Hello,

We sell radio-controlled toys under our own brand and have them made under contract. For next season we need a beginner's toy quadcopter with guards round its propellers, for children of eight and up, to fly indoors and in the garden on calm days. We plan on 100,000 a year. It is a cheap product on a shelf of rivals, so every piece and every minute of assembly counts.

With its guards on it must fit a space 330 mm square and 140 mm high, because it ships ready to fly in a window box. Keep it under 150 g. Its belly should stand at least 50 mm off the ground, so that it can start from a mown lawn.

It runs on 3.7 V, draws about 15 W on average in flight and flies for 0.11 hours on a charge. Our USB charging lead ends in a keyed two-pin BT2.0 connector, so the battery must come out without tools and fit that lead. Our 2.4 GHz handset should reach it at 30 m.

Beginners crash. It should bump into a wall at 1 m/s and fly on. It must hold its own height, take off and land at one button, and show by its lights which end is the nose. A parent should be able to change a broken propeller or guard with a small screwdriver. It has to work from 0 to 40 °C and pass EN 71-1.

The factory is an ordinary toy maker. It does plastic moulding, sheet pressing, die casting, printing, circuit assembly and hand assembly, and local suppliers provide turned, headed and sintered metal, wire parts, foam, motors, batteries and fasteners.

Regards,
Product manager, flying toys

---

**Lift first, because it sets everything else**

I aim for a flying mass of 115 g. When I tally the pieces I get about 132 g, so I size the lift and the loads on 132 g. That is 1.3 N, or 0.32 N for each rotor in hover.

The 15 W average decides the propeller size. A 135 mm propeller sweeps 0.0143 m², so the ideal hover power is 0.32 N × 3.1 m/s = 1.0 W a rotor. Half the diameter would double that. Small propellers straight on the motors are the simplest drive there is, but they would take the average well past 15 W.

Could a cheap motor turn the large propeller directly? The 8 × 16.5 mm coreless motor gives 0.68 mN m an ampere above 0.15 A. Hovering needs about 3.6 mN m at 4,700 rpm, which would take 3.6 / 0.68 + 0.15 = 5.4 A. The motor stalls at 4.6 A, so it needs a gear.

I choose one spur stage, 9 teeth to 54, so 6 to 1. At 90% efficiency the hover current falls to about 1.1 A. At the controller's limit of 2 A the rotor gets (2 − 0.15) × 0.68 × 6 × 0.9 = 6.8 mN m, against 5.1 needed at full throttle and 5,600 rpm. I estimate a lift of 1.4 times the weight at 3.7 V and 1.15 times at 3.2 V, still to be tested.

**Four rotors in a 330 mm square**

The rotors stand on a 145 mm square, which leaves 10 mm between neighbouring discs. Each guard has an outer radius of 77.5 mm, so the craft is 145 + 155 = 300 mm wide.

Full rings would need a pitch of at least 155 mm and would still fit at 310 mm. But each would add some 345 mm of rim, about 2 g, or 8 to 9 g for the craft. With a tired cell the lift would drop from 1.15 to about 1.08 times the weight. So each guard covers only the outer quarter, where a flat wall can touch. The inner sides of the discs stay open, and so do their tops and undersides, so a child's fingers can reach a turning blade. Each guard must become a full ring, with a grille below the blades and a screwed-on one above that keep those fingers out. The rings bring the craft to about 141 g and leave at most 9 g for longer arms and all the grilles. At 150 g a tired cell would lift only 1.15 × 132 / 150 = 1.01 times the weight, and less with grilles in the air stream, so weight must come off elsewhere, and lift and power have to be worked out again.

The guard is polypropylene, with a rim 2.3 mm wide and 3 mm high on three spokes. The rim clears the tips by 7.7 mm radially. The spokes pass under the blades and rise outside them, with about 5 mm to spare. I estimate that 6 to 7 N on the middle of the rim closes that gap, which stores ½ × 6.5 N × 5 mm = 16 mJ. The craft carries that at 0.5 m/s. Beyond that a spoke touches the blade, and on a rim's end 3 N may be enough. With rings and grilles, at up to 150 g, a bump at 1 m/s brings ½ × 0.15 × 1² = 75 mJ, so ring and spokes must take nearly five times as much before they reach a blade. Their stiffness and gap have to be worked out and tested, within the 20 mm of width that full rings leave.

**A skin that is also the frame**

A flat tray with a loose cover would be easy to assemble, but an open section twists. At its neck the arm is 16 mm wide and about 22 mm high in 0.9 mm ABS. Closed, such a tube is some hundreds of times stiffer in twist than when slit along its length, as far as the seam holds. So two shells meet at mid-height, with three screws and three spigots on each arm. Both are injection moulded. At 100,000 a year every plastic piece earns a steel mould, and faces along the pull get 0.6° of draft or more where they can.

The lower shell carries nearly everything: the drives, the board, the battery bay, the skid sockets and the lamps. Its mould needs one slide for the tail and bay and another for the hinge bore. The upper shell needs none.

**Keeping 12.6 mm between two axes**

With module 0.4 teeth the motor stands 12.6 mm inboard of its rotor. If two shell halves set that distance, the mesh would vary with every screw. One acetal holder therefore carries both the motor sleeve and the rotor's bearing tube. Acetal takes up almost no water, so damp won't loosen the press fits. Heat can: 50 K takes about 0.04 mm of the motor's 0.08 mm press, and creep takes more. A post in the cap, 0.4 mm above the motor, keeps it in mesh, but the grip has to be tested warm and over time, and the press or the sleeve changed if it slips. Two of its feet sit beside the motor and a third steps over the wheel's rim, so the rotor stands between its screws and not beyond them. I estimate that the drive rocks at 165 Hz or more, above the rotor's 78 to 93 Hz. But two blades also pulse at twice that, 157 to 187 Hz, so it may resonate. The holder and its bosses have to be worked out again to keep clear of that band, then tested.

The tooth load is small: 6.8 mN m at a 10.8 mm radius is 0.63 N. With a form factor of about 0.3 it bends a tooth at 0.63 / (2.4 × 0.4 × 0.3) = 2.2 MPa, and an acetal wheel and a PA6 pinion stand some 10 MPa even when warm. Their wear is still to be tested. Each rotor runs in two oiled bronze bushes, 2 × 5 × 2 mm. The lift goes through a steel washer into the lower bush, at 0.45 N / 9.4 mm² = 0.05 MPa. Eight ball bearings a craft would buy little at that load. The shaft is headed from stainless wire. It has a collar for the propeller to stand on, a hexagon to drive it and an M1.6 thread to hold it.

The motor's winding makes about 1.1² × 0.8 = 1 W of heat in hover, so the cap over it is vented and so is the pod's floor.

**Cell, belly and legs**

I buy a 650 mAh pouch cell on a BT2.0 plug. It slides in from the tail, under the flight board. The board, motors and cell must balance about the middle, so two posts on the snap door hold the cell forward. Without them it could slide back 13 mm and shift the balance by 16 × 13 / 132 = 1.6 mm. As it is, I estimate the centre of mass 2 mm behind the middle.

Legs under the pods would put landing loads at the arm's end, 102.5 mm out. I plug two polypropylene skids into sockets 52.5 mm out. They hold the lowest point, the door's hinge ears, 58 mm above the ground. The pegs are forked and snap in without screws.

**Wires and brains**

The flight board has a gyro to steady it, a barometer under foam for height and a 31 mm antenna, a quarter wave at 2.4 GHz. Each motor has its own current shunt. A motor held at its 2 A limit for 0.3 s makes the controller cut all four. Each arm carries four 30 AWG leads, two for the motor and two for a lamp, red in front and green behind. The motor's two pass through a notched rib, and all four are soldered to the board. A motor's 0.2 m out and back drops about 0.14 V at 2 A. No lead crosses a moving joint.

**Putting it together**

Bushes, shaft, washer, wheel and motor go into each holder on the bench. Lenses, lamps and switch go into the lower shell, then the four drives, then the board with its leads. The caps are screwed to the upper shell from inside, the shells are screwed together from below, and the guards, propellers, cell, door and skids follow. A propeller comes off with one screw from above, and then its guard with one from below. A motor is a bigger job: all the propellers, guards and twelve shell screws come out, and its leads are unsoldered. I accept that on a cheap toy.

**Check against the brief**

- 330 mm square, 140 mm high: met, 300 mm square and about 122 mm high.
- Under 150 g: met as drawn, on my tally of 132 g, though above my aim of 115 g. Full rings make it about 141 g, and the longer arms and grilles may take it past the limit unless weight comes off elsewhere.
- Belly 50 mm clear: met, 58 mm.
- 3.7 V: met. 15 W average: about 13 W in hover (4 × 2.9 V × 1.1 A), to be tested; full throttle takes more. At 150 g, with rings and grilles, hover would take about 13 × (150 / 132)^1.5 = 16 W before the grilles' drag, a miss unless weight comes off.
- 0.11 h: 80% of 0.65 Ah at 15 W / 3.7 V = 4.1 A gives 0.13 h, to be tested.
- BT2.0 lead, cell out without tools: met.
- 30 m reach, height hold, one-button take-off and landing: to be tested.
- Bump at 1 m/s and fly on: missed. Above about 0.5 m/s, or less on a rim's end, a spoke can stall the rotor, and the motors cut.
- Lights that show the nose: met.
- Propeller and guard changed with a screwdriver: met.
- 0 to 40 °C: to be tested.
- EN 71-1: missed. The blade edges are at least 0.7 mm thick and the tips are rounded, but the discs are open from above, from below and on their inner sides, where a child's fingers can reach a turning blade. The rings and grilles have to be worked out together with the arms, the weight and the lift; then the whole toy is to be tested.
- Cheap at 100,000 a year: not costed; pieces, moulds and assembly minutes have to be priced before release.

The other weak spots are the thin lift margin on a tired cell, the guards, which I expect to yield from about 12 N on the tip, and the skids, at about 18 N sideways. I still have to work out the side load of a clumsy landing, and thicken the legs if it is higher.

The model below still has the open quarter guards and the drive sized for them. I won't release it until the blades are out of a child's reach and a guard has taken the 1 m/s bump.

design.py (build123d, millimetres) builds the pieces and their assembly, and ends with product, the parts list, where each made piece names the folder of its shop programs. Its other words: bodies: what moves as one, the first standing still; joins: how the copies of a body hold; joints: a tree, each at 0 in the pose drawn; after: joints that move first; holds_by: the pair that keeps a setting, or hand, or load; flexible: thin and springy; stops: copies that meet at the end of a range; couples: gears, screws, belts and cables; cables: drawn only; order: each copy with the way it comes from, and how far; show: about six seconds of the product at work; limbs: a latch, tab or flap that bends as part of its piece; yearly: how many are made in a year; spec: the ratings, loads, sizes and flows of such a product; drives: what moves each axis; balances: it walks, flies, swims or balances. Part 1 of 2:

FILE: design.py
"""Toy quadcopter: four geared rotors with guards on an X-shaped shell, on two skids. The nose is toward +Y."""
import functools
import math
from bisect import bisect
from itertools import accumulate

from build123d import *


# Heights are from the seam between the shells. An arm's frame has X along the arm from the body's centre; a pod's has X outward from the rotor.
SEAM = 94
ROTOR_PITCH = 145
ARM = ROTOR_PITCH / math.sqrt(2)
ARM_ANGLES = (135, 45, -45, -135)  # front left, front right, rear right, rear left
CORNERS = ((-1, 1), (1, 1), (1, -1), (-1, -1))
BLADE_ANGLES = (68, 18, 11, 4.5)
WALL, DRAFT, PLAY = 0.9, 0.6, 0.15

# Skin
WAIST, POD_R = 33, 15.5
OUTLINE = [(33, 16.4), (42, 12.8), (52, 10.2), (61, 8.7), (69, 8.2), (77, 9.4), (85, 12.4), (93, 14.8)]  # along the arm, half width
BACK = [(0, 19.5, 2), (20, 18.4, 2), (40, 15.3, 2.1), (58, 11.5, 2.2), (74, 9.3, 2.3), (88, 9, 2.3), (ARM, 9, 2.3)]  # radius, height, fullness
BELLY = [(0, 29.3, 3.8), (22, 29, 3.8), (32, 27, 3.6), (43, 20, 3.1), (54, 15, 2.8), (72, 12.2, 2.8), (88, 13.1, 3.8), (ARM, 13.5, 4.5)]
RIM_LEAN = 0.05

# Screws, thread-forming 1.4 x 5, and their bosses
SCREW_D, SCREW_L, SCREW_HEAD = 1.4, 5, (2.7, 1.16)
PILOT_D, PILOT_L, CLEAR_D, BOSS_D, WELL_D = 1.1, 4.8, 1.6, 3.1, 3.1
ROOT_SCREW, NECK_SCREW = 40, (80, 5.5)
SHELL_SCREWS = [(ROOT_SCREW, 0, 8.5), (*NECK_SCREW, 0.8), (NECK_SCREW[0], -NECK_SCREW[1], 0.8)]  # along the arm, across it, height at which the bosses meet
SPIGOT = 0.8
NOTCH_W, NOTCH_Z = 2.6, -5.5  # for the motor's wires

# Keel, tail and battery bay
TAIL_Y, KEEL_Z, TAIL_TOP = -41, -31, -9.5
KEEL_W, KEEL_FOOT_W, KEEL_R = 39.5, 36, 3
CHIN_Y, CHIN_R, CHIN_LEAN, CHIN_EDGE = 29.8, 45, 6, 1.5
PROW_Y, PROW_W, PROW_FOOT_W, PROW_RISE = (15, 42), 48, 26, 4.5  # toward the chin the keel rises, and its sides flare into the belly
BLISTER_X, BLISTER_Y, BLISTER_Z = 23.5, 14, -29  # a raised pad to each side of the keel
BAY_W, BAY_H, BAY_Y, BAY_L = 26.8, 11, (-27, 12.6), 44.2  # takes a pouch cell of 44 x 26.5 x 10 between its flat end wall and the door's stops
BAY_WINDOWS = [(-19.5, 9), (4, 12)]  # middle, length
CELL, CELL_PAD, PAD_Y, FOAM_R = (25.5, 43.3, 8.5), (20, 10, 4.5), -9, 1  # the pad is squeezed by 30%
STOP_X, STOP_W, STOP_Z = 8.4, 7.6, (-25.3, -21.7)  # two flat-ended posts on the door
PULL_TAB, PULL_STUCK, PULL_REACH, PULL_HANG, PULL_BEND = (8, 0.2), 14, 12.8, 7.5, 2  # the door folds its end down; it springs out as the door opens
CELL_Y = BAY_Y[1] - BAY_L / 2
RISE = math.tan(math.radians(DRAFT))

# Door
DOOR_Y, DOOR_GAP, DOOR_EDGE, DOOR_SWING = -45.5, 0.2, 2.8, 100
HINGE_Y, PIN_D, PIN_L, KNUCKLE_W, EAR_W, EAR_R, EAR_NECK, HEEL = -34, 1.5, 14, 7, 3.5, 1.8, 3, 2.2
KNUCKLE_BORE, PIN_SWELL = PIN_D, 1.6  # for a grooved pin ISO 8742
CATCH_Y, CATCH_Z, CATCH_W = -31, -12.4, 2.4
BRACE_Y, BRACE_L, BRACE_ANGLE = -42.4, 9.8, 26
TONGUE_W, TONGUE_T, BARB, BARB_L, LATCH_BEND = 5, (1.7, 1.2), 0.8, 2.2, 6  # thick at its root and at its nose

# Gear stage: 9 to 54, module 0.4
MODULE, PINION_TEETH, GEAR_TEETH, SHIFT, BACKLASH, PRESSURE = 0.4, 9, 54, 0.4, 0.08, 20
CENTRES = MODULE * (PINION_TEETH + GEAR_TEETH) / 2
GEAR_Z, GEAR_FACE, GEAR_RIM_R, GEAR_HUB_D, GEAR_HUB = -10.1, 2.4, 9.2, 4.2, (-11.1, -7.3)  # pressed on until it clamps the washer on the shaft's shoulder, which leaves the rotor 0.3 of float
GEAR_SPOKES, GEAR_SPOKE = 6, (1.1, 1.4)
PINION_Z, PINION_FACE, PINION_BORE, PINION_LANDS = -10.5, 3.4, 0.98, 0.91  # three lands in the bore crush on the motor's shaft

# Motor (8 x 16.5 coreless), holder, bushes and shaft
MOTOR_D, MOTOR_L, MOTOR_SHAFT = 8, 16.5, (1, 5.2)
FLANGE_Z, FLANGE_T, SLEEVE_L, TUBE_TOP = -6.5, 1, 10, 10.8
MOTOR_Z = FLANGE_Z + FLANGE_T
HOLDER_SCREW, TUBE_D, SLEEVE_D, PINION_WAY = (-11.2, 7.6), 6.8, 10.1, 5.2
HOLDER_EAR, HOLDER_PILOT = (4.8, 1.8), 0.6  # across and thick; each ear sits over its boss
STRUT_R, STRUT_ANGLE, STRUT_Z, STRUT_W, STRUT_T, STRUT_TOP = 12.8, 28, -2.5, 3.4, 1.2, 4  # the third foot, beyond the gear, so that the rotor stands between its screws
WEB_Y, WEB_ANGLE, WEB_T, WEB_TOP = 3.3, 8, 1, 0.5
GEAR_ROOM = 11.45
MOTOR_GRIP, MOTOR_PRESS, SLEEVE_RIBS = 2.5, 0.08, 4  # acetal takes up no water, and half of the press is left 50 K warmer
MOTOR_STOP = (2.4, 1.3, 0.4)  # a post in the cap keeps the motor in mesh: offset, diameter, gap
BUSH = (2, 5, 2)  # bore, outside, length: ISO 2795
BUSH_PROUD, BUSH_EDGE, PRESS = 0.2, 0.2, 0.06
WASHER = (1.7, 4, 0.3)  # ISO 7089 M1.6
SHAFT_D, KNURL_D, COLLAR_D, FLATS = 1.96, 1.6, 4.2, 2.6
SHAFT_FOOT, SHOULDER_Z, SHAFT_TOP = -11.3, GEAR_HUB[1] + WASHER[2], 23.5
COLLAR_Z = TUBE_TOP + BUSH_PROUD
PROP_SCREW_D, PROP_SCREW_L, TAP_DRILL, TAP_L, DRILL_L = 1.6, 5, 1.25, 4.6, 5.6

# Propeller
PROP_D, HUB_D, HUB_Z, HUB_TOP, HUB_FLOOR, HUB_BORE = 135, 6.5, 13.1, 27.5, 1.2, 3.6
HUB_BLEND, HUB_FIT = 1.5, (0.06, -0.04)  # the hub stands on the collar; its socket has this play at its mouth and at its top
BLADE_Z, CAMBER_R, EDGE_T = 26.2, 50, 0.7
BLADE = [(0, 0, 1.7, 9, -9), (10, 10, 1.4, 8, -13), (20, 16, 1.15, 7, -15.5), (32, 16, 1, 7, -14), (44, 14.5, 0.9, 6.5, -11.5),
         (56, 13, 0.85, 6, -9.5), (69, 12, 0.8, 5.5, -7.5)]  # radius, pitch angle at the spar, thickness, stock ahead of and behind it
LEADING = [(10, 5.4), (35, 5.7), (PROP_D / 2, 4.3)]
TRAILING = [(PROP_D / 2, -5.7), (20, -14.2), (4, -5)]
TIP_R = 4.3

# Motor cap
CAP_Z, CAP_WALL, PLINTH_TOP, TOWER_TOP = 7.4, 1.15, 12.6, 18.6
PLINTH_R, TOWER_R, TOWER_X, CAP_LEAN = 5.6, 6.7, -13, 6
VENTS, VENT_W = [(35, 11), (85, 14), (135, 13.4)], 1.6  # angle from inboard, height of the sill
EAR_X, EAR_D, EAR_TOP, TAB_W, EAR_FOOT = -32, 5.6, 10.2, 3.2, 4.4

# Guard
GUARD_R, GUARD_RIM, GUARD_Z = 77.5, (2.3, 3), 23.5
SPOKE_W, SPOKE_OFFSET, SPOKE_ANGLE, GUARD_DRAFT = 1.5, 6.2, 45.5, 1
SPOKE_LINE = [(18.5, 0), (40, 3.3), (60, 8.6), (70, 14.5), (75, GUARD_Z)]  # its underside: radius, height
SPOKE_BACK = [(11.5, 5.6), (40, 8), (58, 11.6), (67.8, 16.2), (73.8, GUARD_Z + GUARD_RIM[1])]  # deep at the root, and 5.5 clear of the blade's tip
FOOT_R, FOOT_ANGLE, FOOT_T = 9, 80, 1.1  # the guard's foot, which lies on the pod
LUG_X, LUG_D, LUG_FOOT, STUD_D, STUD_Z, STUD_TOP = 15.3, 5.4, -8.5, 3.2, -4, 3.6

# Skid
SOCKET_X, SOCKET_D, SOCKET_Z, SOCKET_LEAN = 52.5, 12.5, -26, 6
PEG, PEG_L, PEG_PLAY, PEG_KEY = (6, 3.6), 10.5, 0.1, 0.6  # a flat tenon; its two bevelled corners point inboard, so that the skid goes in one way only
PEG_SOLID, PEG_SLOT, PEG_NOSE = 3, 1.4, 1.9  # above its solid root it is a fork
PEG_BARB, PEG_BARB_W, PEG_LEDGE = 0.45, 4, 55  # each prong gives 0.4 of the 0.7 that it can; the sloped ledge lets go at about 20 N a skid
PEG_XY = SOCKET_X / math.sqrt(2)
LEG_PLATE, LEG_RIB = 1.2, (6, 1.5, 22)  # the plate under the socket; the rib on the leg's inner side: depth, thickness, length
RUNNER_X, RUNNER_Y, RUNNER = 47, 29, (4, 2.6)
RUNNER_Z = RUNNER[1] / 2 - SEAM
LEG_LINE = [(PEG_XY, SOCKET_Z), (40, -50), (41, -70), (38, -87), (RUNNER_Y, RUNNER_Z)]  # y, height
LEG_ROWS = [(0, 40.2, 4.8, 3.4), (10, 42, 5, 3.2), (22, 44.2, 5, 2.9), (37, 46.2, 4.3, 2.6), (54, RUNNER_X, *RUNNER), (70, RUNNER_X, *RUNNER)]  # drop, x, width, thickness

# Lens
LENS_X, LENS, LENS_R, LENS_SEAT, LENS_LIP = 68.5, (15, 9), 2.5, -8.6, 0.8
STRIP, STRIP_R = (15, 8.2, 0.8), 2
POD_VENTS, POD_VENT_R, POD_VENT_D = 6, 6.5, 3.4

# Flight board, battery plug and switch
BOARD, BOARD_R, BOARD_Y, BOARD_Z = (38, 49, 0.8), 3, -3, -11.4
BOSS_X, BOSS_YS = 12, (11, -18.5)
BOARD_HOLES = [(side * BOSS_X, y) for y in BOSS_YS for side in (-1, 1)]
BOARD_TOP = BOARD_Z + BOARD[2]
WIRE_D, WIRE_HOLE, WIRE_BEND = 0.7, 0.8, 2.4  # 30 AWG
CELL_WIRE_D, CELL_WIRE_HOLE, CELL_WIRE_BEND = 1.6, 1.2, 4.8  # 22 AWG
MOTOR_PADS, LAMP_PADS = [(17, 4.2), (17, 7.2)], [(17, 11.2), (17, 13.4)]  # inner and outer pad, mirrored to the four corners
SWITCH_PADS, ANTENNA_PAD, STRIP_PADS = [(-17, 18.4), (-17, 16.2)], (7, 19.5), [(-5.2, 1.1), (-5.2, -1.1)]
BARO_AT, BARO_FOAM = (-4.5, -8.3), (6, 6, 4)
CELL_PADS = [(10, -22.5), (10, -25.5)]  # plus and minus of the socket's leads, 40 long or more
PLUG_AT, PLUG_PITCH = (1, -37, -19.45), 2  # the BT2.0 pair is plugged outside the craft and stowed behind the door
JACK, PLUG, PLUG_IN = (6.4, 8, 3.6), (5.2, 9.5, 2.6), 3.5
SWITCH_X, SWITCH_Y, SWITCH_Z = -BLISTER_X, BLISTER_Y, BLISTER_Z + WALL
SWITCH, KNOB, SWITCH_TRAVEL = (3.7, 8.6, 3.5), (1.5, 4), 2  # SS12D00G4
SWITCH_PITCH, SWITCH_PIN = 2.5, 2.5


# ---- helpers

def blend(rows, x):
    """The other columns of a table at x, on smooth curves that never overshoot it and end level."""
    x = min(x, rows[-1][0])
    k = min(bisect([r[0] for r in rows], x), len(rows) - 1)

    def slope(i, c):
        if i in (0, len(rows) - 1):
            return 0
        p, q = ((rows[j + 1][c] - rows[j][c]) / (rows[j + 1][0] - rows[j][0]) for j in (i - 1, i))
        return 2 * p * q / (p + q) if p * q > 0 else 0

    a, b = rows[k - 1], rows[k]
    h = b[0] - a[0]
    t = (x - a[0]) / h
    return [(1 + 2 * t) * (1 - t) ** 2 * a[c] + t * (1 - t) ** 2 * h * slope(k - 1, c) + t * t * (3 - 2 * t) * b[c] + t * t * (t - 1) * h * slope(k, c)
            for c in range(1, len(a))]


def post(d, z0, z1, draft=DRAFT):
    """A round post or hole, d across at z0, that narrows toward z1 by its draft."""
    plane, high = Plane((0, 0, z0), x_dir=(1, 0, 0), z_dir=(0, 0, z1 - z0)), abs(z1 - z0)
    return Solid.make_cone(d / 2, d / 2 - high * math.tan(math.radians(draft)), high, plane) if draft else Solid.make_cylinder(d / 2, high, plane)


def prism(sketch, z0, z1, draft=0):
    """A sketch drawn from z0 to z1, narrowing by its draft."""
    with BuildPart() as part:
        extrude(sketch, amount=abs(z1 - z0), dir=(0, 0, 1), taper=draft)
    return Plane((0, 0, z0), x_dir=(1, 0, 0), z_dir=(0, 0, z1 - z0)) * part.part


def block(x, y, z0, z1, draft=DRAFT, shape=Rectangle):
    """A block x by y at z0, that narrows toward z1 by its draft."""
    more = 2 * abs(z1 - z0) * math.tan(math.radians(max(-draft, 0)))
    with BuildSketch() as wide_end:
        shape(x + more, y + more)
    return prism(wide_end.sketch, *((z1, z0) if draft < 0 else (z0, z1)), abs(draft))


def oval(length, width, z0, z1, draft):
    return block(length, width, z0, z1, draft, SlotOverall)


def rounded(length, width, r, z0, z1, draft):
    return block(length, width, z0, z1, draft, functools.partial(RectangleRounded, radius=r))


def lead_in(d, z, way, size=0.3):
    """The chamfer at the mouth z of a hole that runs up (1) or down (-1)."""
    return post(d + 2 * size, z, z + way * (size + 0.05), 45)


def on_arms(*spots):
    """Spots (along the arm, across it) on all four arms."""
    return [Rot(0, 0, angle) * Pos(x, y) for angle in ARM_ANGLES for x, y in spots]


def pair(x, y):
    return (x, y), (x, -y)


# ---- skin: between two arms the outline is nearly a hyperbola, so each section is scaled by (along x across)

RIM = [(0, WAIST ** 2 / 2), (WAIST, WAIST ** 2 / 2),
       *((math.hypot(a, b), a * b) for a, b in [*OUTLINE, (ARM, POD_R), (2 * ARM - OUTLINE[-1][0], OUTLINE[-1][1])])]


def height(rows, a, b):
    """How far the skin stands from the seam, a along an arm and b across it."""
    r = math.hypot(a, b)
    high, n = blend(rows, r)
    lean = RIM_LEAN ** (n / (n - 1))
    rise = lambda t: max(1 - t ** n + lean, 0) ** (1 / n) - lean ** (1 / n)
    return high * rise(abs(a * b) / blend(RIM, r)[0]) / rise(0)


def half_width(a):
    low, high = 0, a
    while high - low > 1e-9:
        b = (low + high) / 2
        low, high = (b, high) if a * b < blend(RIM, math.hypot(a, b))[0] else (low, b)
    return low


def section(rows, side, u, wall, steps=30):
    """Points of the skin from an arm's spine down to its rim, wall deep; u runs from the waist (0) to the rotor (1)."""
    corner = WAIST / math.sqrt(2)
    a = corner + (ARM - corner) * u
    b, spine = half_width(a), a - corner * (1 - u) ** 3
    on_skin = lambda f: Vector(spine + (a - spine) * f, b * f, height(rows, spine + (a - spine) * f, b * f))
    shares = [math.sin(k * math.pi / 400) for k in range(201)]
    fine = [on_skin(f) for f in shares]
    run = [0, *accumulate((q - p).length for p, q in zip(fine, fine[1:]))]
    points, e = [], 1e-5
    for k in range(steps + 1):
        i = min(bisect(run, run[-1] * k / steps), 200)
        p = on_skin(shares[i - 1] + (shares[i] - shares[i - 1]) * (run[-1] * k / steps - run[i - 1]) / (run[i] - run[i - 1]))
        normal = Vector((height(rows, p.X - e, p.Y) - height(rows, p.X + e, p.Y)) * (u < 1), height(rows, p.X, p.Y - e) - height(rows, p.X, p.Y + e), 2 * e)
        p -= normal.normalized() * wall
        points.append(Vector(p.X, p.Y, p.Z * side * (k < steps)))
    return points


@functools.cache
def skin(side, wall=0, stations=60):
    """The solid above (1) or below (-1) the seam: one half arm is lofted, mirrored, closed by the pod's round end and set on all four arms."""
    sections = [section(BACK if side > 0 else BELLY, side, k / stations, wall) for k in range(stations + 1)]
    half = Face.make_surface_from_array_of_points(sections, tol=0.015, min_deg=3, max_deg=3)
    end = Face.revolve(half.edges().sort_by(Axis.X)[-1], -180, Axis((ARM, 0, 0), (0, 0, 1)))
    faces = [f.rotate(Axis.Z, angle) for angle in ARM_ANGLES for f in (half, half.mirror(Plane.XZ), end)]
    seam = Face(Wire([e for f in faces for e in f.edges() if abs((e @ 0.5).Z) < 1e-4]))
    return Solid(Shell([*faces, seam])).fix()


# ---- keel and bay

def keel_z(y):
    """The keel's underside, which rises toward the nose by the draft of the bay."""
    return KEEL_Z + (y - TAIL_Y) * RISE


def keel_section(y, wall=0, taper=0, lift=0, prow=False):
    top, foot = TAIL_TOP - wall - 2 * taper + lift, KEEL_Z + wall + lift + PROW_RISE * prow
    widths = (PROW_W, PROW_FOOT_W) if prow else (KEEL_W, KEEL_FOOT_W)
    wide, narrow = (w / 2 - wall - taper for w in widths)
    if prow:  # the wall is measured square to the leaning side
        lean = math.atan2((PROW_W - PROW_FOOT_W) / 2, top - foot)
        wide, narrow = wide - wall * (1 / math.cos(lean) + math.tan(lean) - 1), narrow - wall * (1 / math.cos(lean) - math.tan(lean) - 1)
    with BuildSketch(Plane.XZ.offset(-y)) as outline:
        Polygon((-narrow, foot), (narrow, foot), (wide, top), (-wide, top), align=None)
        fillet(outline.vertices(), KEEL_R - wall)
    return outline.sketch


def keel(wall=0, start=TAIL_Y, taper=0):
    """The keel from start to the chin, wall deep."""
    with BuildPart() as part:
        loft([keel_section(y, wall, taper, keel_z(y) - KEEL_Z, y == PROW_Y[1]) for y in (start, *PROW_Y)], ruled=True)
        with Locations(Pos(0, CHIN_Y, KEEL_Z) * Rot(-CHIN_LEAN, 0, 0) * Pos(0, CHIN_R)):  # the chin is hollow, as the outline above it
            Cylinder(CHIN_R + wall, 80, mode=Mode.SUBTRACT)
        fillet(part.faces().sort_by(Axis.Y)[-1].edges(), CHIN_EDGE - wall)
    return part.part


def blister(wall=0):
    """The pad that holds the switch, and its twin on the other side, wall deep."""
    length, width = (size + 0.2 + 2 * (WALL - wall) for size in SWITCH[:2])
    return rounded(length, width, WALL + 0.1 - wall, BLISTER_Z + wall, SWITCH_Z + 4.5 + wall, -DRAFT)


MOUTH_TAPER = (BAY_Y[0] - TAIL_Y) * RISE
BAY_ROOF = keel_z(BAY_Y[1]) + WALL + BAY_H + (BAY_Y[1] - BAY_Y[0]) * RISE + WALL
HINGE_Z = keel_z(HINGE_Y + HEEL) - EAR_R * math.sin(math.radians(DOOR_SWING)) + HEEL * math.cos(math.radians(DOOR_SWING))


def mouth():
    """The way through the tail."""
    with BuildPart() as part:
        loft([keel_section(TAIL_Y, WALL), keel_section(BAY_Y[0], WALL, MOUTH_TAPER, MOUTH_TAPER)], ruled=True)
    return part.part


def tunnel():
    """The room for the cell, drafted toward the tail."""
    with BuildPart() as part:
        for y in (BAY_Y[0] - 1, BAY_Y[1]):
            more = (BAY_Y[1] - y) * RISE
            with BuildSketch(Plane.XZ.offset(-y)), Locations((0, keel_z(y) + WALL)):
                Rectangle(BAY_W + 2 * more, BAY_H + 2 * more, align=(Align.CENTER, Align.MIN))
        loft(ruled=True)
    return part.part


def fin(width, z0, z1, y0, y1):
    """A rib along Y from y0, drafted toward y1."""
    return Pos(0, 0, (z0 + z1) / 2) * Rot(-90, 0, 0) * block(width, z1 - z0, y0, y1)


# ---- shells

def cap_outline(more=0, tab=True):
    """The foot of the motor cap, in a pod's frame."""
    lean = math.asin((TOWER_R - PLINTH_R) / -TOWER_X)
    with BuildSketch() as outline:
        with BuildLine():
            ends = [(x + (r + more) * math.sin(lean), (r + more) * math.cos(lean)) for x, r in ((0, PLINTH_R), (TOWER_X, TOWER_R))]
            (x0, y0), (x1, y1) = ends
            ThreePointArc((x0, -y0), (PLINTH_R + more, 0), (x0, y0))
            Line((x0, y0), (x1, y1))
            ThreePointArc((x1, y1), (TOWER_X - TOWER_R - more, 0), (x1, -y1))
            Line((x1, -y1), (x0, -y0))
        make_face()
        if tab:
            with Locations(((EAR_X + TOWER_X) / 2, 0)):
                Rectangle(TOWER_X - EAR_X, TAB_W + 2 * more)
            with Locations((EAR_X, 0)):
                Circle(EAR_D / 2 + more)
    return outline.sketch


@functools.cache
def make_upper_shell():
    with BuildPart() as room:
        add(skin(1, WALL))
        for a, b, z in SHELL_SCREWS:  # bosses
            with Locations(on_arms((a, b))):
                add(post(BOSS_D, z, BACK[0][1], -DRAFT), mode=Mode.SUBTRACT)
        with Locations(on_arms((ARM, 0))):  # ledge under each cap
            add(prism(cap_outline(PLAY + WALL), CAP_Z - WALL, EAR_TOP + 1), mode=Mode.SUBTRACT)
        with Locations(on_arms((ARM + EAR_X, 0))):
            add(post(BOSS_D + 2 * (PLAY + WALL), EAR_FOOT - WALL, CAP_Z, -DRAFT), mode=Mode.SUBTRACT)
    with BuildPart() as shell:
        add(skin(1))
        add(room.part, mode=Mode.SUBTRACT)
        with Locations(on_arms((ARM, 0))):
            add([prism(cap_outline(PLAY), CAP_Z, EAR_TOP + 1), prism(cap_outline(-WALL, tab=False), CAP_Z - 2, CAP_Z)], mode=Mode.SUBTRACT)
        with Locations(on_arms((ARM + EAR_X, 0))):
            add([post(BOSS_D + 2 * PLAY, EAR_FOOT, CAP_Z, -DRAFT), post(CLEAR_D, EAR_FOOT - 2, EAR_FOOT, 0)], mode=Mode.SUBTRACT)
        with Locations(on_arms((ARM + LUG_X, 0))):  # notch for the guard's stud
            add(post(STUD_D + 4 * PLAY, -1, CAP_Z, -DRAFT), mode=Mode.SUBTRACT)
        for a, b, z in SHELL_SCREWS:
            with Locations(on_arms((a, b))):
                add(post(PILOT_D + 0.02, z - 1, height(BACK, a, b) - 1.4 * WALL), mode=Mode.SUBTRACT)
    return shell.part


def well(z, foot):
    """The tube round a screw well whose floor lies under z; it takes the upper shell's boss as a spigot."""
    return post(WELL_D + 2 * WALL, z + SPIGOT, foot, -DRAFT)


def bulkhead():
    """The rib between the neck's two wells, with a notch for the wires."""
    with BuildPart() as part:
        add(block(WALL, 2 * NECK_SCREW[1], NOTCH_Z + 3.5, -16, -DRAFT))
        add(block(2, NOTCH_W, NOTCH_Z, 0, -5), mode=Mode.SUBTRACT)
    return part.part


SOCKETS = [Pos(sx * PEG_XY, sy * PEG_XY) * Rot(0, 0, 90 - 90 * sx) for sx, sy in CORNERS]  # X points outboard
STRUT = Rot(0, 0, STRUT_ANGLE)


def peg_outline(more=0):
    with BuildSketch() as outline:
        Rectangle(PEG[0] + more, PEG[1] + more)
        chamfer(outline.vertices().group_by(Axis.X)[0], PEG_KEY + 0.3 * more)
    return outline.sketch


def peg_tube():
    """The tube round a peg's hole, tied to the socket's wall by a rib to each side."""
    top, foot = SOCKET_Z + PEG_L, SOCKET_Z + WALL / 2
    with BuildPart() as part:
        add(rounded(PEG[0] + 2 * WALL, PEG[1] + 2 * WALL, 1.3, top, foot, -DRAFT))
        add(block(SOCKET_D + 2, WALL, top - 2, foot, -DRAFT))
    return part.part


def strut_boss():
    """The boss under the holder's third foot, in a pod's frame: it grows out of the wall, and leaves the gear its room."""
    with BuildPart() as part:
        with Locations(STRUT * Pos(STRUT_R + 1.5, 0)):
            add(oval(BOSS_D + 3, BOSS_D, STRUT_Z, -16, -DRAFT))
        add(post(2 * GEAR_ROOM, STRUT_Z + 1, -17), mode=Mode.SUBTRACT)
    return part.part


def lens_plan(more, z0, z1, draft):
    return rounded(LENS[0] + 2 * more, LENS[1] + 2 * more, LENS_R + more, z0, z1, draft)


@functools.cache
def make_lower_shell():
    deep = KEEL_Z - 1
    with BuildPart() as bay:
        with Locations((0, (BAY_Y[0] + BAY_Y[1] + WALL) / 2)):
            add(block(BAY_W + 2 * WALL + (BAY_Y[1] - BAY_Y[0]) * RISE * 2, BAY_Y[1] + WALL - BAY_Y[0], BAY_ROOF, deep, -DRAFT))
        with Locations(*BOARD_HOLES):
            add(post(BOSS_D + 0.2, BOARD_Z, BAY_ROOF - 0.1, -DRAFT))
    with BuildPart() as room:
        add([skin(-1, WALL), keel(WALL, BAY_Y[0], MOUTH_TAPER), mouth()])
        with Locations(on_arms((SOCKET_X, 0))):
            add(post(SOCKET_D - 2 * WALL + 0.15, SOCKET_Z + WALL, -9, -SOCKET_LEAN))
        with Locations(SOCKETS):
            add(peg_tube(), mode=Mode.SUBTRACT)
        add([bay.part, fin(CATCH_W, CATCH_Z, TAIL_TOP - 0.4, CATCH_Y, TAIL_Y)], mode=Mode.SUBTRACT)
        for a, b, z in SHELL_SCREWS:  # screw wells and bulkheads
            with Locations(on_arms((a, b))):
                add(well(z, deep), mode=Mode.SUBTRACT)
        with Locations(on_arms((NECK_SCREW[0], 0))):
            add(bulkhead(), mode=Mode.SUBTRACT)
        with Locations(on_arms(*pair(ARM + HOLDER_SCREW[0], HOLDER_SCREW[1]))):
            add(post(BOSS_D, FLANGE_Z + HOLDER_PILOT, deep, -DRAFT), mode=Mode.SUBTRACT)
        with Locations(on_arms((ARM, 0))):
            add(strut_boss(), mode=Mode.SUBTRACT)
        with Locations(on_arms((ARM + LUG_X, 0))):
            add(post(LUG_D, 0, deep, -DRAFT), mode=Mode.SUBTRACT)
        with Locations(on_arms((LENS_X, 0))):
            add(block(LENS[0] + 2 * (PLAY + WALL), 2 * LENS[1], LENS_SEAT, -16, -1), mode=Mode.SUBTRACT)
    with BuildPart() as shell:
        add([skin(-1), keel()])
        with Locations(on_arms((SOCKET_X, 0))):
            add(post(SOCKET_D, SOCKET_Z, -8, -SOCKET_LEAN))
        with Locations(on_arms((ARM + LUG_X, 0))):
            add(post(LUG_D, 0, LUG_FOOT))
        with Locations((0, HINGE_Y)):  # the door's knuckle
            add(rounded(KNUCKLE_W, 2 * EAR_R + 0.2, 0.6, keel_z(HINGE_Y) + WALL / 2, HINGE_Z - EAR_R, 1))
        add([room.part, tunnel()], mode=Mode.SUBTRACT)
        with Locations((-BLISTER_X, BLISTER_Y), (BLISTER_X, BLISTER_Y)):
            add(blister())
            add(blister(WALL), mode=Mode.SUBTRACT)
        for a, b, z in SHELL_SCREWS:
            with Locations(on_arms((a, b))):
                add(well(z, -1))
                add([post(WELL_D, z - WALL, deep, -DRAFT), post(CLEAR_D, z - 1, z, 0), post(BOSS_D + PLAY, z, z + 1, -5)], mode=Mode.SUBTRACT)
        with Locations(on_arms((ARM + LUG_X, 0))):
            add([post(STUD_D + PLAY, STUD_Z, 1, -DRAFT), post(CLEAR_D, STUD_Z - 1, STUD_Z, 0), post(WELL_D, STUD_Z - WALL, deep, -DRAFT)], mode=Mode.SUBTRACT)
        with Locations(on_arms(*pair(ARM + HOLDER_SCREW[0], HOLDER_SCREW[1]))):
            add(post(PILOT_D, FLANGE_Z + HOLDER_PILOT, FLANGE_Z + HOLDER_PILOT - PILOT_L, 0), mode=Mode.SUBTRACT)
        with Locations([pod * STRUT * Pos(STRUT_R, 0) for pod in on_arms((ARM, 0))]):
            add(post(PILOT_D, STRUT_Z, STRUT_Z - PILOT_L, 0), mode=Mode.SUBTRACT)
        with Locations(*BOARD_HOLES):
            add(post(PILOT_D, BOARD_Z, BOARD_Z - PILOT_L, 0), mode=Mode.SUBTRACT)
        with Locations(SOCKETS):  # the pegs' holes and their lead-ins
            add([prism(peg_outline(PEG_PLAY), SOCKET_Z, SOCKET_Z + PEG_L + 1, DRAFT), prism(peg_outline(PEG_PLAY + 0.8), SOCKET_Z, SOCKET_Z + 0.8, 30)], mode=Mode.SUBTRACT)
        with Locations(on_arms((LENS_X, 0))):
            add(lens_plan(PLAY, LENS_SEAT, -16, 1), mode=Mode.SUBTRACT)
        with Locations(on_arms((ARM, 0))), PolarLocations(POD_VENT_R, POD_VENTS, 30):
            add(post(POD_VENT_D, -11, -15, 0), mode=Mode.SUBTRACT)
        with Locations((SWITCH_X, SWITCH_Y)):
            add(block(KNOB[0] + 0.6, KNOB[0] + SWITCH_TRAVEL + 0.6, SWITCH_Z, deep), mode=Mode.SUBTRACT)
        for y, length in BAY_WINDOWS:
            with Locations((0, y)):
                add(block(2 * BOSS_X - 6, length, BAY_ROOF + 1, BAY_ROOF - 3), mode=Mode.SUBTRACT)
        with Locations((0, HINGE_Y, HINGE_Z)):
            Cylinder(KNUCKLE_BORE / 2, KNUCKLE_W + 1, rotation=(0, 90, 0), mode=Mode.SUBTRACT)
    return shell.part


def door_cup(wall=0):
    with BuildPart() as part:
        extrude(keel_section(TAIL_Y - DOOR_GAP, wall), amount=TAIL_Y - DOOR_GAP - DOOR_Y - wall, dir=(0, -1, 0), taper=1)
        fillet(part.faces().sort_by(Axis.Y)[0].edges(), DOOR_EDGE - wall)
    return part.part


TONGUE_Z = CATCH_Z - 0.1


def side_profile(sketch, width, y0, y1):
    """An outline in YZ, width thick at y0 and drafted toward y1."""
    with BuildPart() as part:
        extrude(sketch, amount=width, both=True)
        add(fin(width, KEEL_Z - 10, 0, y0, y1), mode=Mode.INTERSECT)
    return part.part


def nail_slot():
    """The window through the door behind the barb."""
    return fin(TONGUE_W + 0.6, TONGUE_Z - 0.15, TONGUE_Z + BARB + 0.3, DOOR_Y - 0.1, CATCH_Y + PLAY + 0.4)


def cell_stops(wall=0):
    """The door's two posts, wall deep; they are cored from outside."""
    start = DOOR_Y - 0.1 if wall else DOOR_Y + WALL / 2
    return [Pos(side * STOP_X, 0) * fin(STOP_W - 2 * wall, STOP_Z[0] + wall, STOP_Z[1] - wall, start, BAY_Y[1] - BAY_L - wall) for side in (-1, 1)]


@functools.cache
def make_battery_door():
    rim, root, nose = TAIL_Y - DOOR_GAP, DOOR_Y + WALL / 2, CATCH_Y + PLAY + BARB_L
    with BuildSketch(Plane.YZ) as ear:  # its heel stops the door against the keel
        Polygon((HINGE_Y + EAR_R, HINGE_Z - HEEL), (HINGE_Y + EAR_R, HINGE_Z + EAR_R), (rim, HINGE_Z + EAR_R + 0.1), (rim, KEEL_Z + 2),
                (rim - EAR_NECK, KEEL_Z + 2), (rim - EAR_NECK, HINGE_Z + 0.5), (rim, HINGE_Z - HEEL - 0.15), align=None)
        fillet(ear.vertices().group_by(Axis.X)[-1].sort_by(Axis.Y)[-1], EAR_R - 0.1)
    with BuildSketch(Plane.YZ) as tongue:  # the latch: its barb rides over the catch both ways
        Polygon((root, TONGUE_Z - 0.15 - TONGUE_T[0]), (nose, TONGUE_Z - TONGUE_T[1]), (nose, TONGUE_Z - 0.1), (CATCH_Y + PLAY + 0.9, TONGUE_Z + BARB),
                (CATCH_Y + PLAY + 0.4, TONGUE_Z + BARB), (CATCH_Y + PLAY - 0.1, TONGUE_Z), (root, TONGUE_Z - 0.15), align=None)
    with BuildPart() as ribs:  # from the ears up to the posts, and from there to the tongue's root
        with GridLocations(KNUCKLE_W + EAR_W + 1.2, 0, 2, 1):
            add(fin(2 * WALL, KEEL_Z, STOP_Z[0] + WALL / 2, DOOR_Y, rim))
        with Locations([Pos(side * (TONGUE_W / 2 - WALL), 0, TONGUE_Z - WALL) * Rot(0, -side * BRACE_ANGLE, 0) for side in (1, -1)]):
            add(fin(WALL + 0.1, -BRACE_L, 0, DOOR_Y, BRACE_Y))
        add(door_cup(WALL / 2), mode=Mode.INTERSECT)
    with BuildPart() as door:
        add(door_cup())
        with GridLocations(KNUCKLE_W + EAR_W + 0.4, 0, 2, 1):
            add(side_profile(ear.sketch, EAR_W, rim - EAR_NECK, HINGE_Y + 2 * EAR_R))
        add([door_cup(WALL), nail_slot()], mode=Mode.SUBTRACT)
        add(side_profile(tongue.sketch, TONGUE_W, root, nose + 1))
        add(cell_stops())
        add(ribs.part)
        add(cell_stops(WALL), mode=Mode.SUBTRACT)
        with Locations((0, HINGE_Y, HINGE_Z)):
            Cylinder(PIN_D / 2 + 0.1, PIN_L + 2, rotation=(0, 90, 0), mode=Mode.SUBTRACT)
    return door.part


def cap_body(wall=0):
    """Plinth and tower, wall deep."""
    with BuildPart() as part:
        extrude(cap_outline(-wall, tab=False).moved(Pos(0, 0, CAP_Z)), amount=PLINTH_TOP - wall - CAP_Z, dir=(0, 0, 1), taper=CAP_LEAN)
        fillet(part.faces().sort_by(Axis.Z)[-1].edges(), 1.3 - wall)
        with BuildPart() as tower:
            with Locations((TOWER_X, 0)):
                add(post(2 * (TOWER_R - wall - 0.15), CAP_Z, TOWER_TOP - wall, CAP_LEAN - 1))
            fillet(tower.edges().sort_by(Axis.Z)[-1], 1.5 - wall)
    return part.part


def cap_vents(length=4.8, shape=SlotOverall):
    with BuildPart() as part:
        for angle, sill in VENTS:
            with Locations([Pos(TOWER_X, 0) * Rot(0, 0, 180 + side * angle) * Pos(TOWER_R - 0.6, 0) for side in (1, -1)]):
                add(block(length, VENT_W, sill, TOWER_TOP + 1, -1, shape))
    return part.part


@functools.cache
def make_motor_cap():
    with BuildPart() as cap:
        add(cap_body())
        with Locations(((EAR_X + TOWER_X) / 2, 0)):
            add(block(TOWER_X - EAR_X, TAB_W, CAP_Z, EAR_TOP - 0.4, 3))
        with Locations((EAR_X, 0)):
            add(post(EAR_D, CAP_Z, EAR_TOP, 3))
            fillet(cap.edges().filter_by(GeomType.CIRCLE).filter_by_position(Axis.Z, EAR_TOP - 0.01, EAR_TOP + 0.01), 0.3)
            add(post(BOSS_D, EAR_FOOT, CAP_Z, -DRAFT))
            add(post(PILOT_D, EAR_FOOT, EAR_FOOT + PILOT_L, 0), mode=Mode.SUBTRACT)
        add([cap_body(CAP_WALL), cap_vents(), post(COLLAR_D + 1, PLINTH_TOP - 2, PLINTH_TOP + 1, 0)], mode=Mode.SUBTRACT)
        with Locations((MOTOR_STOP[0] - CENTRES, 0)):
            add(post(MOTOR_STOP[1], MOTOR_Z + MOTOR_L + MOTOR_STOP[2], TOWER_TOP - CAP_WALL / 2, -DRAFT))
    return cap.part


def lens_body(wall=0):
    with BuildPart() as part:
        add(skin(-1, wall).moved(Pos(-LENS_X, 0, -0.3) * Rot(0, 0, -45)))
        add(lens_plan(-wall, LENS_SEAT + WALL * bool(wall), -16, 1), mode=Mode.INTERSECT)
    return part.part


@functools.cache
def make_lens():
    with BuildPart() as lens:
        add([lens_body(), lens_plan(LENS_LIP, LENS_SEAT, LENS_SEAT + WALL, 1)])
        with GridLocations(0, STRIP[1] + WALL + 0.2, 1, 2):  # cheeks that locate the lamp board
            add(block(LENS[0] - LENS[1], WALL, LENS_SEAT + WALL, LENS_SEAT + WALL + STRIP[2], 1))
        add(lens_body(WALL), mode=Mode.SUBTRACT)
    return lens.part


# ---- propeller, guard and skid

def blade_z(x, y):
    """The middle of the blades' thickness, for the propeller that turns anticlockwise."""
    pitch = math.copysign(blend(BLADE, abs(x))[0], x) if abs(x) > BLADE[1][0] else BLADE[1][1] * math.sin(x / BLADE[1][0] * 1.1) / math.sin(1.1)
    return BLADE_Z + y * math.tan(math.radians(pitch)) - y * y / (2 * CAMBER_R)


BLADE_STATIONS = [BLADE[-1][0] * k / 12 for k in range(-12, 13)]


def blade_section(x):
    _, thick, ahead, behind = blend(BLADE, abs(x))
    y0, y1 = (behind, ahead) if x >= 0 else (-ahead, -behind)
    ys = [(y0, EDGE_T), ((y0 + y1) / 2, thick), (y1, EDGE_T)]
    top, under = (Edge.make_spline([Vector(x, y, blade_z(x, y) + side * t / 2) for y, t in ys], parameters=[0, 1, 2]) for side in (1, -1))
    return Wire([top, Edge.make_line(top @ 1, under @ 1), under, Edge.make_line(under @ 0, top @ 0)])


@functools.cache
def make_propeller_ccw():
    with BuildSketch() as plan:
        with BuildLine():
            for s in (1, -1):
                Spline([(s * x, s * y) for x, y in [(-TRAILING[-1][0], -TRAILING[-1][1]), *LEADING]])
                Polyline([(s * x, s * y) for x, y in [LEADING[-1], *TRAILING]])
        make_face()
        fillet([v for v in plan.vertices() if abs(v.X) > PROP_D / 2 - 1], TIP_R)
        fillet([v for v in plan.vertices() if abs(abs(v.X) - TRAILING[1][0]) < 0.1], 2)
    with BuildSketch(Plane.XZ) as hub:  # it flares into the blades
        under = BLADE_Z - BLADE[0][2] / 2
        neck = HUB_D / 2 + (under - HUB_BLEND - HUB_Z) * RISE
        with BuildLine():
            flare = RadiusArc((neck, under - HUB_BLEND), (neck + 0.9 * HUB_BLEND, under), HUB_BLEND + 0.1)
            Polyline(flare @ 1, (neck + HUB_BLEND, under + 0.6), (0, under + 0.6), (0, HUB_Z), (HUB_D / 2, HUB_Z), flare @ 0)
        make_face()
    with BuildPart() as propeller:
        add(Solid.make_loft([blade_section(x) for x in BLADE_STATIONS]))
        add(prism(plan.sketch, HUB_Z, HUB_TOP + 3), mode=Mode.INTERSECT)
        revolve(hub.sketch, axis=Axis.Z)
        add(post(HUB_D, BLADE_Z, HUB_TOP, 25))
        add([post(HUB_BORE, SHAFT_TOP + HUB_FLOOR, HUB_TOP + 1, -1), post(PROP_SCREW_D + 0.2, SHAFT_TOP, HUB_TOP, 0), lead_in(FLATS + HUB_FIT[0], HUB_Z, 1)], mode=Mode.SUBTRACT)
        for z, play in zip((HUB_Z, SHAFT_TOP), HUB_FIT):  # socket for the shaft's flats
            with BuildSketch(Plane.XY.offset(z)):
                RegularPolygon((FLATS + play) / 2, 6, major_radius=False)
        loft(ruled=True, mode=Mode.SUBTRACT)
    return propeller.part


@functools.cache
def make_propeller_cw():
    with BuildPart() as propeller:
        add(mirror(make_propeller_ccw(), Plane.XZ, mode=Mode.PRIVATE))
    return propeller.part


def dome(more):
    """The pod's top as (radius, height), more outside it, from its middle to its rim."""
    return [(p.Y, p.Z) for p in section(BACK, 1, 1, -more, 12)]


def guard_plan(more=0):
    """Rim and spokes from above, in a pod's frame."""
    with BuildSketch() as plan:
        for outer in (1, 0):
            with BuildSketch(mode=Mode.ADD if outer else Mode.SUBTRACT) as fan:
                Circle(GUARD_R + more if outer else GUARD_R - GUARD_RIM[0] - more)
                offset = SPOKE_OFFSET + (SPOKE_W / 2 + more) * (1 if outer else -1)
                for side in (1, -1):
                    with Locations(Rot(0, 0, side * SPOKE_ANGLE) * Pos(0, side * (offset + GUARD_R))):
                        Rectangle(4 * GUARD_R, 2 * GUARD_R, mode=Mode.SUBTRACT)
                if not outer:
                    Rectangle(4 * GUARD_R, SPOKE_W + 2 * more, mode=Mode.SUBTRACT)
                fillet([v for v in fan.vertices() if v.X > POD_R], 4.5 + more if outer else 2.2 - more)
    return plan.sketch


@functools.cache
def make_guard():
    top, rise = GUARD_Z + GUARD_RIM[1], math.tan(math.radians(GUARD_DRAFT))
    with BuildPart() as ring:
        with BuildSketch(Plane.XZ.rotated((0, 0, -90))):
            with BuildLine():
                under, back = Spline(SPOKE_LINE), Spline(SPOKE_BACK)
                Polyline(back @ 0, (SPOKE_BACK[0][0], 0), under @ 0)
                Polyline(under @ 1, (GUARD_R + 1, GUARD_Z), (GUARD_R + 1, top), back @ 1)
            make_face()
        revolve(axis=Axis.Z, revolution_arc=180)
        add(prism(guard_plan(top * rise), -1, top + 1, GUARD_DRAFT), mode=Mode.INTERSECT)
    with BuildPart() as pod:
        with BuildSketch(Plane.XZ):
            with BuildLine():
                line = Spline(dome(0.1))
                Polyline(line @ 1, (0, 0), line @ 0)
            make_face()
        revolve(axis=Axis.Z)
    with BuildPart() as foot:
        with BuildSketch(Plane.XZ.rotated((0, 0, -FOOT_ANGLE))):
            with BuildLine():
                line = Spline(dome(0.1 + FOOT_T))
                Polyline(line @ 1, (0, 0), line @ 0)
            make_face()
            Rectangle(2 * FOOT_R, 2 * GUARD_Z, mode=Mode.SUBTRACT)
        revolve(axis=Axis.Z, revolution_arc=2 * FOOT_ANGLE)
    with BuildPart() as guard:
        add([ring.part, foot.part])
        add(pod.part, mode=Mode.SUBTRACT)
        with Locations((LUG_X, 0)):  # stud for the screw
            add([post(STUD_D, STUD_Z, STUD_TOP, -GUARD_DRAFT), post(STUD_D + 2 * (STUD_TOP - STUD_Z) * rise, STUD_TOP, STUD_TOP + 1, 45)])
            add(post(PILOT_D, STUD_Z, STUD_Z + PILOT_L + 1, 0), mode=Mode.SUBTRACT)
    return guard.part


def skid_section(at, along, width, thick):
    """Flat to each side, crowned between, so that it drafts both ways from its middle."""
    plane = Plane(at, x_dir=(1, 0, 0), z_dir=along)
    w, t, edge = width / 2, thick / 2, 0.32 * thick
    spot = lambda x, y: plane.from_local_coords((x, y))
    return Wire([Edge.make_three_point_arc(spot(w, edge), spot(0, t), spot(-w, edge)), Edge.make_line(spot(-w, edge), spot(-w, -edge)),
                 Edge.make_three_point_arc(spot(-w, -edge), spot(0, -t), spot(w, -edge)), Edge.make_line(spot(w, -edge), spot(w, edge))])


def leg_plate():
    """The round plate under a socket, on z = 0; it thins to both sides for its draft."""
    with BuildPart() as part:
        add(post(SOCKET_D, 0, -2 * LEG_PLATE, 0))
        with BuildSketch(Plane.XZ):
            less = SOCKET_D * RISE
            Polygon((0, 0), (-SOCKET_D, -less), (-SOCKET_D, less - LEG_PLATE), (0, -LEG_PLATE), (SOCKET_D, less - LEG_PLATE), (SOCKET_D, -less), align=None)
        extrude(amount=SOCKET_D, both=True, mode=Mode.INTERSECT)
    return part.part


def peg():
    """A leg's peg on z = 0."""
    face, ledge = PEG[1] / 2 - PEG_L * RISE, PEG_BARB / math.tan(math.radians(PEG_LEDGE))
    top, seat = PEG_L + PEG_NOSE, PEG_L - PEG_PLAY / 2 * ledge / PEG_BARB
    with BuildPart() as part:
        add(prism(peg_outline(), -0.1, top, DRAFT))
        with BuildSketch(Plane.YZ):  # the barbs' ledges bear on the socket's end, and draw the plate up
            Polygon((0, seat), (face, seat), (face + PEG_BARB, seat + ledge), (face + PEG_BARB, seat + ledge + 0.3), (face - 0.1, top), (0, top), align=None)
            mirror(about=Plane.YZ)
        extrude(amount=PEG_BARB_W / 2, both=True)
        with BuildSketch(Plane.YZ), Locations((0, PEG_SOLID + PEG_L)):
            SlotOverall(2 * PEG_L, PEG_SLOT, 90)
        extrude(amount=PEG[0], both=True, mode=Mode.SUBTRACT)
    return part.part


@functools.cache
def make_skid():
    line = Edge.make_spline([Vector(0, y, z - LEG_PLATE / 2 * (z == SOCKET_Z)) for y, z in LEG_LINE], [Vector(0, 0, -1), Vector(0, -1, 0)])
    sections, rib = [], []
    for k in range(29):
        at, along = line @ (k / 28), line % (k / 28)
        x, width, thick = blend(LEG_ROWS, SOCKET_Z - at.Z)
        sections.append(skid_section(at + Vector(x, 0, 0), along, width, thick))
        left = 1 - (SOCKET_Z - at.Z) / LEG_RIB[2]
        if left > -0.2:
            edge, spot = -width / 2 - LEG_RIB[0] * left, Plane(at + Vector(x, 0, 0), x_dir=(1, 0, 0), z_dir=along).from_local_coords
            rib.append(Wire.make_polygon([spot(p) for p in ((0, LEG_RIB[1] / 2), (edge, LEG_RIB[1] / 2 - 0.15), (edge, 0.15 - LEG_RIB[1] / 2), (0, -LEG_RIB[1] / 2))]))
    with BuildPart() as skid:
        add([Solid.make_loft(sections), Solid.make_loft(rib)])
        extrude(Face(sections[-1]), amount=RUNNER_Y, dir=(0, -1, 0))
        with Locations((PEG_XY, PEG_XY, SOCKET_Z)):
            add([leg_plate(), peg()])
        mirror(about=Plane.XZ)
    return skid.part


# ---- drive

def gear_outline(teeth, shift, backlash=0):
    """Involute teeth, the first on +X."""
    r, angle = MODULE * teeth / 2, math.radians(PRESSURE)
    base, tip, root = r * math.cos(angle), r + MODULE * (1 + shift), r - MODULE * (1.25 - shift)
    involute = lambda a: math.tan(a) - a
    half = lambda rho: (math.pi / 2 + 2 * shift * math.tan(angle)) / teeth - backlash / (2 * r) + involute(angle) - involute(math.acos(min(base / rho, 1)))
    radii = [root, *(base + (tip - base) * k / 4 for k in range(base - root < 0.1, 5))]
    polar = lambda rho, a: Vector(rho * math.cos(a), rho * math.sin(a))
    edges, pitch = [], 2 * math.pi / teeth
    for k in range(teeth):
        up, down = ([polar(rho, k * pitch + side * half(rho)) for rho in radii] for side in (-1, 1))
        edges += [Edge.make_spline(up), Edge.make_line(up[-1], down[-1]), Edge.make_spline(down[::-1]), Edge.make_line(down[0], polar(root, (k + 1) * pitch - half(root)))]
    return Face(Wire(edges))


@functools.cache
def make_spur_gear():
    with BuildPart() as gear:
        with BuildSketch(Plane.XY.offset(GEAR_Z)):
            add(gear_outline(GEAR_TEETH, -SHIFT, BACKLASH))
            Circle(GEAR_RIM_R, mode=Mode.SUBTRACT)
        extrude(amount=GEAR_FACE)
        with BuildSketch(Plane.XY.offset(GEAR_Z)), PolarLocations(GEAR_RIM_R / 2 + 0.4, GEAR_SPOKES):
            Rectangle(GEAR_RIM_R, GEAR_SPOKE[0])
        extrude(amount=GEAR_SPOKE[1])
        add([post(GEAR_HUB_D, GEAR_Z, z, 1) for z in GEAR_HUB])
        add([post(KNURL_D - PRESS, *GEAR_HUB, 0), lead_in(KNURL_D - PRESS, GEAR_HUB[1], -1, 0.1)], mode=Mode.SUBTRACT)
    return gear.part


@functools.cache
def make_pinion():
    with BuildPart() as pinion:
        with BuildSketch(Plane.XY.offset(PINION_Z)):
            add(gear_outline(PINION_TEETH, SHIFT))
            with BuildSketch(mode=Mode.SUBTRACT):
                Circle(PINION_BORE / 2)
                RegularPolygon(PINION_LANDS / 2, 3, major_radius=False, mode=Mode.INTERSECT)
        extrude(amount=PINION_FACE)
        add(lead_in(PINION_LANDS - 0.05, PINION_Z + PINION_FACE, -1, 0.25), mode=Mode.SUBTRACT)
    return pinion.part


def strut():
    """The holder's third foot, along X: it steps up over the gear's rim, and a gusset braces it against the tube."""
    step, top, end = GEAR_ROOM - 0.4, STRUT_Z + STRUT_T, STRUT_R + SCREW_HEAD[0] / 2 + 0.1
    with BuildPart() as foot:
        with BuildSketch(Plane.XZ):
            Polygon((0, FLANGE_Z), (step, FLANGE_Z), (step + 0.1, STRUT_Z), (end + 1, STRUT_Z), (end + 1, top), (step - 0.9, top), (step - 1, MOTOR_Z), (0, MOTOR_Z), align=None)
        extrude(amount=STRUT_W, both=True)
        add(rounded(2 * end, STRUT_W, 1.2, FLANGE_Z, top + 1, DRAFT), mode=Mode.INTERSECT)
    with BuildPart() as gusset:
        with BuildSketch(Plane.XZ):
            Polygon((0, FLANGE_Z), (step - 0.3, FLANGE_Z), (step - 0.3, top), (step - 0.9, top), (TUBE_D / 2 - 0.4, STRUT_TOP), (0, STRUT_TOP), align=None)
        extrude(amount=STRUT_W, both=True)
        add(block(2 * end, 1.05, FLANGE_Z, STRUT_TOP + 1), mode=Mode.INTERSECT)
    return [foot.part, gusset.part]

@functools.cache
def make_motor_holder():
    sleeve_top, seat, depth = MOTOR_Z + SLEEVE_L, BUSH[1] - PRESS, BUSH[2] - BUSH_PROUD
    with BuildPart() as holder:
        with BuildSketch(Plane.XY.offset(FLANGE_Z)):
            x, y = HOLDER_SCREW
            Polygon((0, -2.6), (0, 2.6), (x, y), (-CENTRES, 0), (x, -y), align=None)
        extrude(amount=FLANGE_T)
        with BuildSketch(Plane.XY.offset(FLANGE_Z)):
            for side in (1, -1):
                SlotCenterPoint((x - 0.45, side * y * 0.65), (x, side * y), HOLDER_EAR[0])
        extrude(amount=HOLDER_EAR[1])
        add(post(TUBE_D, FLANGE_Z, TUBE_TOP))
        with Locations(STRUT):
            add(strut())
        with Locations([Pos(-CENTRES / 2, side * WEB_Y) * Rot(0, 0, -side * WEB_ANGLE) for side in (1, -1)]):  # two webs box the tube to the sleeve
            add(block(CENTRES - 2, WEB_T, FLANGE_Z, WEB_TOP))
        with Locations((-CENTRES, 0)):
            add(post(SLEEVE_D, FLANGE_Z, sleeve_top))
            add(post(MOTOR_D + 0.1, MOTOR_Z + MOTOR_GRIP, sleeve_top, -DRAFT), mode=Mode.SUBTRACT)
            with Locations((-SLEEVE_D / 2, 0)):  # the motor's leads come down in this slot
                add(block(4, NOTCH_W, MOTOR_Z + MOTOR_GRIP + 1, sleeve_top + 1, -1), mode=Mode.SUBTRACT)
            with PolarLocations(MOTOR_D / 2 + 0.15, SLEEVE_RIBS, 45):  # crush ribs steady the can above its seat
                add(post(0.7, MOTOR_Z, sleeve_top - 1))
            add([post(MOTOR_D - MOTOR_PRESS, MOTOR_Z, sleeve_top, 0), lead_in(MOTOR_D + 0.2, sleeve_top, -1, 0.15), post(PINION_WAY, FLANGE_Z, MOTOR_Z, 0)], mode=Mode.SUBTRACT)
        add([post(seat, FLANGE_Z, FLANGE_Z + depth, 0), post(seat, TUBE_TOP, TUBE_TOP - depth, 0), post(seat - 0.6, TUBE_TOP, FLANGE_Z),
             lead_in(seat, FLANGE_Z, 1), lead_in(seat, TUBE_TOP, -1)], mode=Mode.SUBTRACT)
        with Locations(*pair(*HOLDER_SCREW)):
            add([post(CLEAR_D, FLANGE_Z, FLANGE_Z + HOLDER_EAR[1], 0), post(BOSS_D + 0.1, FLANGE_Z + HOLDER_PILOT, FLANGE_Z, -10)], mode=Mode.SUBTRACT)
        with Locations(STRUT * Pos(STRUT_R, 0)):
            add(post(CLEAR_D, STRUT_Z, STRUT_Z + STRUT_T, 0), mode=Mode.SUBTRACT)
    return holder.part


@functools.cache
def make_rotor_shaft():
    with BuildPart() as shaft:
        add(post(KNURL_D, SHAFT_FOOT, SHOULDER_Z, 0))  # knurled for the gear; the knurl is drawn smooth
        chamfer(shaft.edges().filter_by(GeomType.CIRCLE).sort_by(Axis.Z)[0], 0.2)
        add([post(SHAFT_D, SHOULDER_Z, COLLAR_Z, 0), post(COLLAR_D, COLLAR_Z, HUB_Z, 0)])
        with BuildSketch(Plane.XY.offset(HUB_Z)):
            RegularPolygon(FLATS / 2, 6, major_radius=False)
        extrude(amount=SHAFT_TOP - HUB_Z)
        add([post(PROP_SCREW_D, SHAFT_TOP, SHAFT_TOP - TAP_L, 0), post(TAP_DRILL, SHAFT_TOP, SHAFT_TOP - DRILL_L, 0)], mode=Mode.SUBTRACT)
    return shaft.part


# ---- boards and pads

def quarters(spots):
    return [(sx * x, sy * y) for sx, sy in CORNERS for x, y in spots]


@functools.cache
def make_flight_board():
    with BuildPart() as board:
        with BuildSketch():
            with Locations((0, BOARD_Y)):
                RectangleRounded(*BOARD[:2], BOARD_R)
            for spots, d in ((BOARD_HOLES, CLEAR_D), ([*quarters(MOTOR_PADS + LAMP_PADS), *SWITCH_PADS, ANTENNA_PAD], WIRE_HOLE), (CELL_PADS, CELL_WIRE_HOLE)):
                with Locations(*spots):
                    Circle(d / 2, mode=Mode.SUBTRACT)
        extrude(amount=BOARD[2])
    return board.part


@functools.cache
def make_lamp_board():
    with BuildPart() as board:
        with BuildSketch():
            RectangleRounded(*STRIP[:2], STRIP_R)
            with Locations(*STRIP_PADS):
                Circle(WIRE_HOLE / 2, mode=Mode.SUBTRACT)
        extrude(amount=STRIP[2])
    return board.part


def foam(size):
    with BuildPart() as pad:
        with BuildSketch():
            RectangleRounded(*size[:2], FOAM_R)
        extrude(amount=size[2])
    return pad.part


def make_barometer_foam():
    return foam(BARO_FOAM)


def make_cell_pad():
    return foam(CELL_PAD)


# ---- bought

@functools.cache
def make_bush():
    with BuildPart() as bush:
        add(post(BUSH[1], 0, BUSH[2], 0))
        chamfer(bush.edges().filter_by(GeomType.CIRCLE), BUSH_EDGE)
        add(post(BUSH[0], 0, BUSH[2], 0), mode=Mode.SUBTRACT)
    return bush.part


@functools.cache
def make_motor():
    """Its face on z = 0, its shaft downward."""
    with BuildPart() as can:
        add(post(MOTOR_D, 0, MOTOR_L - 1, 0))
        chamfer(can.edges().filter_by(GeomType.CIRCLE).sort_by(Axis.Z)[0], 0.3)
        add([post(MOTOR_D - 0.4, MOTOR_L - 1, MOTOR_L, 0), post(2.6, 0, -0.5, 0)])
        add(post(MOTOR_SHAFT[0] + 0.04, -1, MOTOR_L - 2, 0), mode=Mode.SUBTRACT)
    return can.part


@functools.cache
def make_motor_shaft():
    with BuildPart() as shaft:
        add(post(MOTOR_SHAFT[0], -MOTOR_SHAFT[1], MOTOR_L - 2.05, 0))
    return shaft.part


@functools.cache
def make_cell():
    with BuildPart() as cell:
        Box(*CELL, align=(Align.CENTER, Align.CENTER, Align.MIN))
        fillet(cell.edges().filter_by(Axis.Y), 2)
        chamfer(cell.faces().filter_by(Plane.XZ).edges(), 1)
    return cell.part


def make_pull_tab():
    """In the cell's frame: stuck on its top, it reaches back to the door and hangs down there."""
    y, z = -CELL[1] / 2, CELL[2]
    with BuildPart() as tab:
        with BuildSketch(Plane.YZ):
            for mode, t in ((Mode.ADD, PULL_TAB[1]), (Mode.SUBTRACT, 0)):
                with BuildSketch(mode=mode) as side:
                    back = y - PULL_REACH + PULL_TAB[1] - t
                    Polygon((back, z + t), (back, z - PULL_HANG), (y + PULL_STUCK, z - PULL_HANG), (y + PULL_STUCK, z + t), align=None)
                    fillet(side.vertices().group_by(Axis.X)[0].sort_by(Axis.Y)[-1], PULL_BEND + t)
        extrude(amount=PULL_TAB[0] / 2, both=True)
    return tab.part


def plug_section(y, play=0):
    """Keyed by two bevelled corners."""
    with BuildSketch(Plane.XZ.offset(-y)) as outline:
        Rectangle(PLUG[0] + play, PLUG[2] + play)
        chamfer(outline.vertices().group_by(Axis.Y)[0], 0.8)
    return outline.sketch


def make_battery_socket():
    """Its mouth on y = 0, toward -Y; its leads leave at the other end."""
    with BuildPart() as socket:
        Box(*JACK, align=(Align.CENTER, Align.MIN, Align.CENTER))
        extrude(plug_section(0, 0.04), amount=PLUG_IN, dir=(0, 1, 0), mode=Mode.SUBTRACT)
    return socket.part


def make_battery_plug():
    with BuildPart() as plug:
        extrude(plug_section(PLUG_IN), amount=PLUG[1], dir=(0, -1, 0))
    return plug.part


def make_power_switch():
    """Its face on z = 0, its knob downward."""
    with BuildPart() as switch:
        Box(*SWITCH, align=(Align.CENTER, Align.CENTER, Align.MIN))
        Box(KNOB[0] + 0.1, KNOB[0] + SWITCH_TRAVEL, 2, align=(Align.CENTER, Align.CENTER, Align.MIN), mode=Mode.SUBTRACT)
        with Locations((0, 0, SWITCH[2])), GridLocations(0, SWITCH_PITCH, 1, 3):
            Box(0.3, 0.6, SWITCH_PIN, align=(Align.CENTER, Align.CENTER, Align.MIN))
    return switch.part


def make_switch_knob():
    with BuildPart() as knob:
        with Locations((0, 0, 1.95)):
            Box(KNOB[0], KNOB[0], KNOB[1] + 1.95, align=(Align.CENTER, Align.CENTER, Align.MAX))
    return knob.part
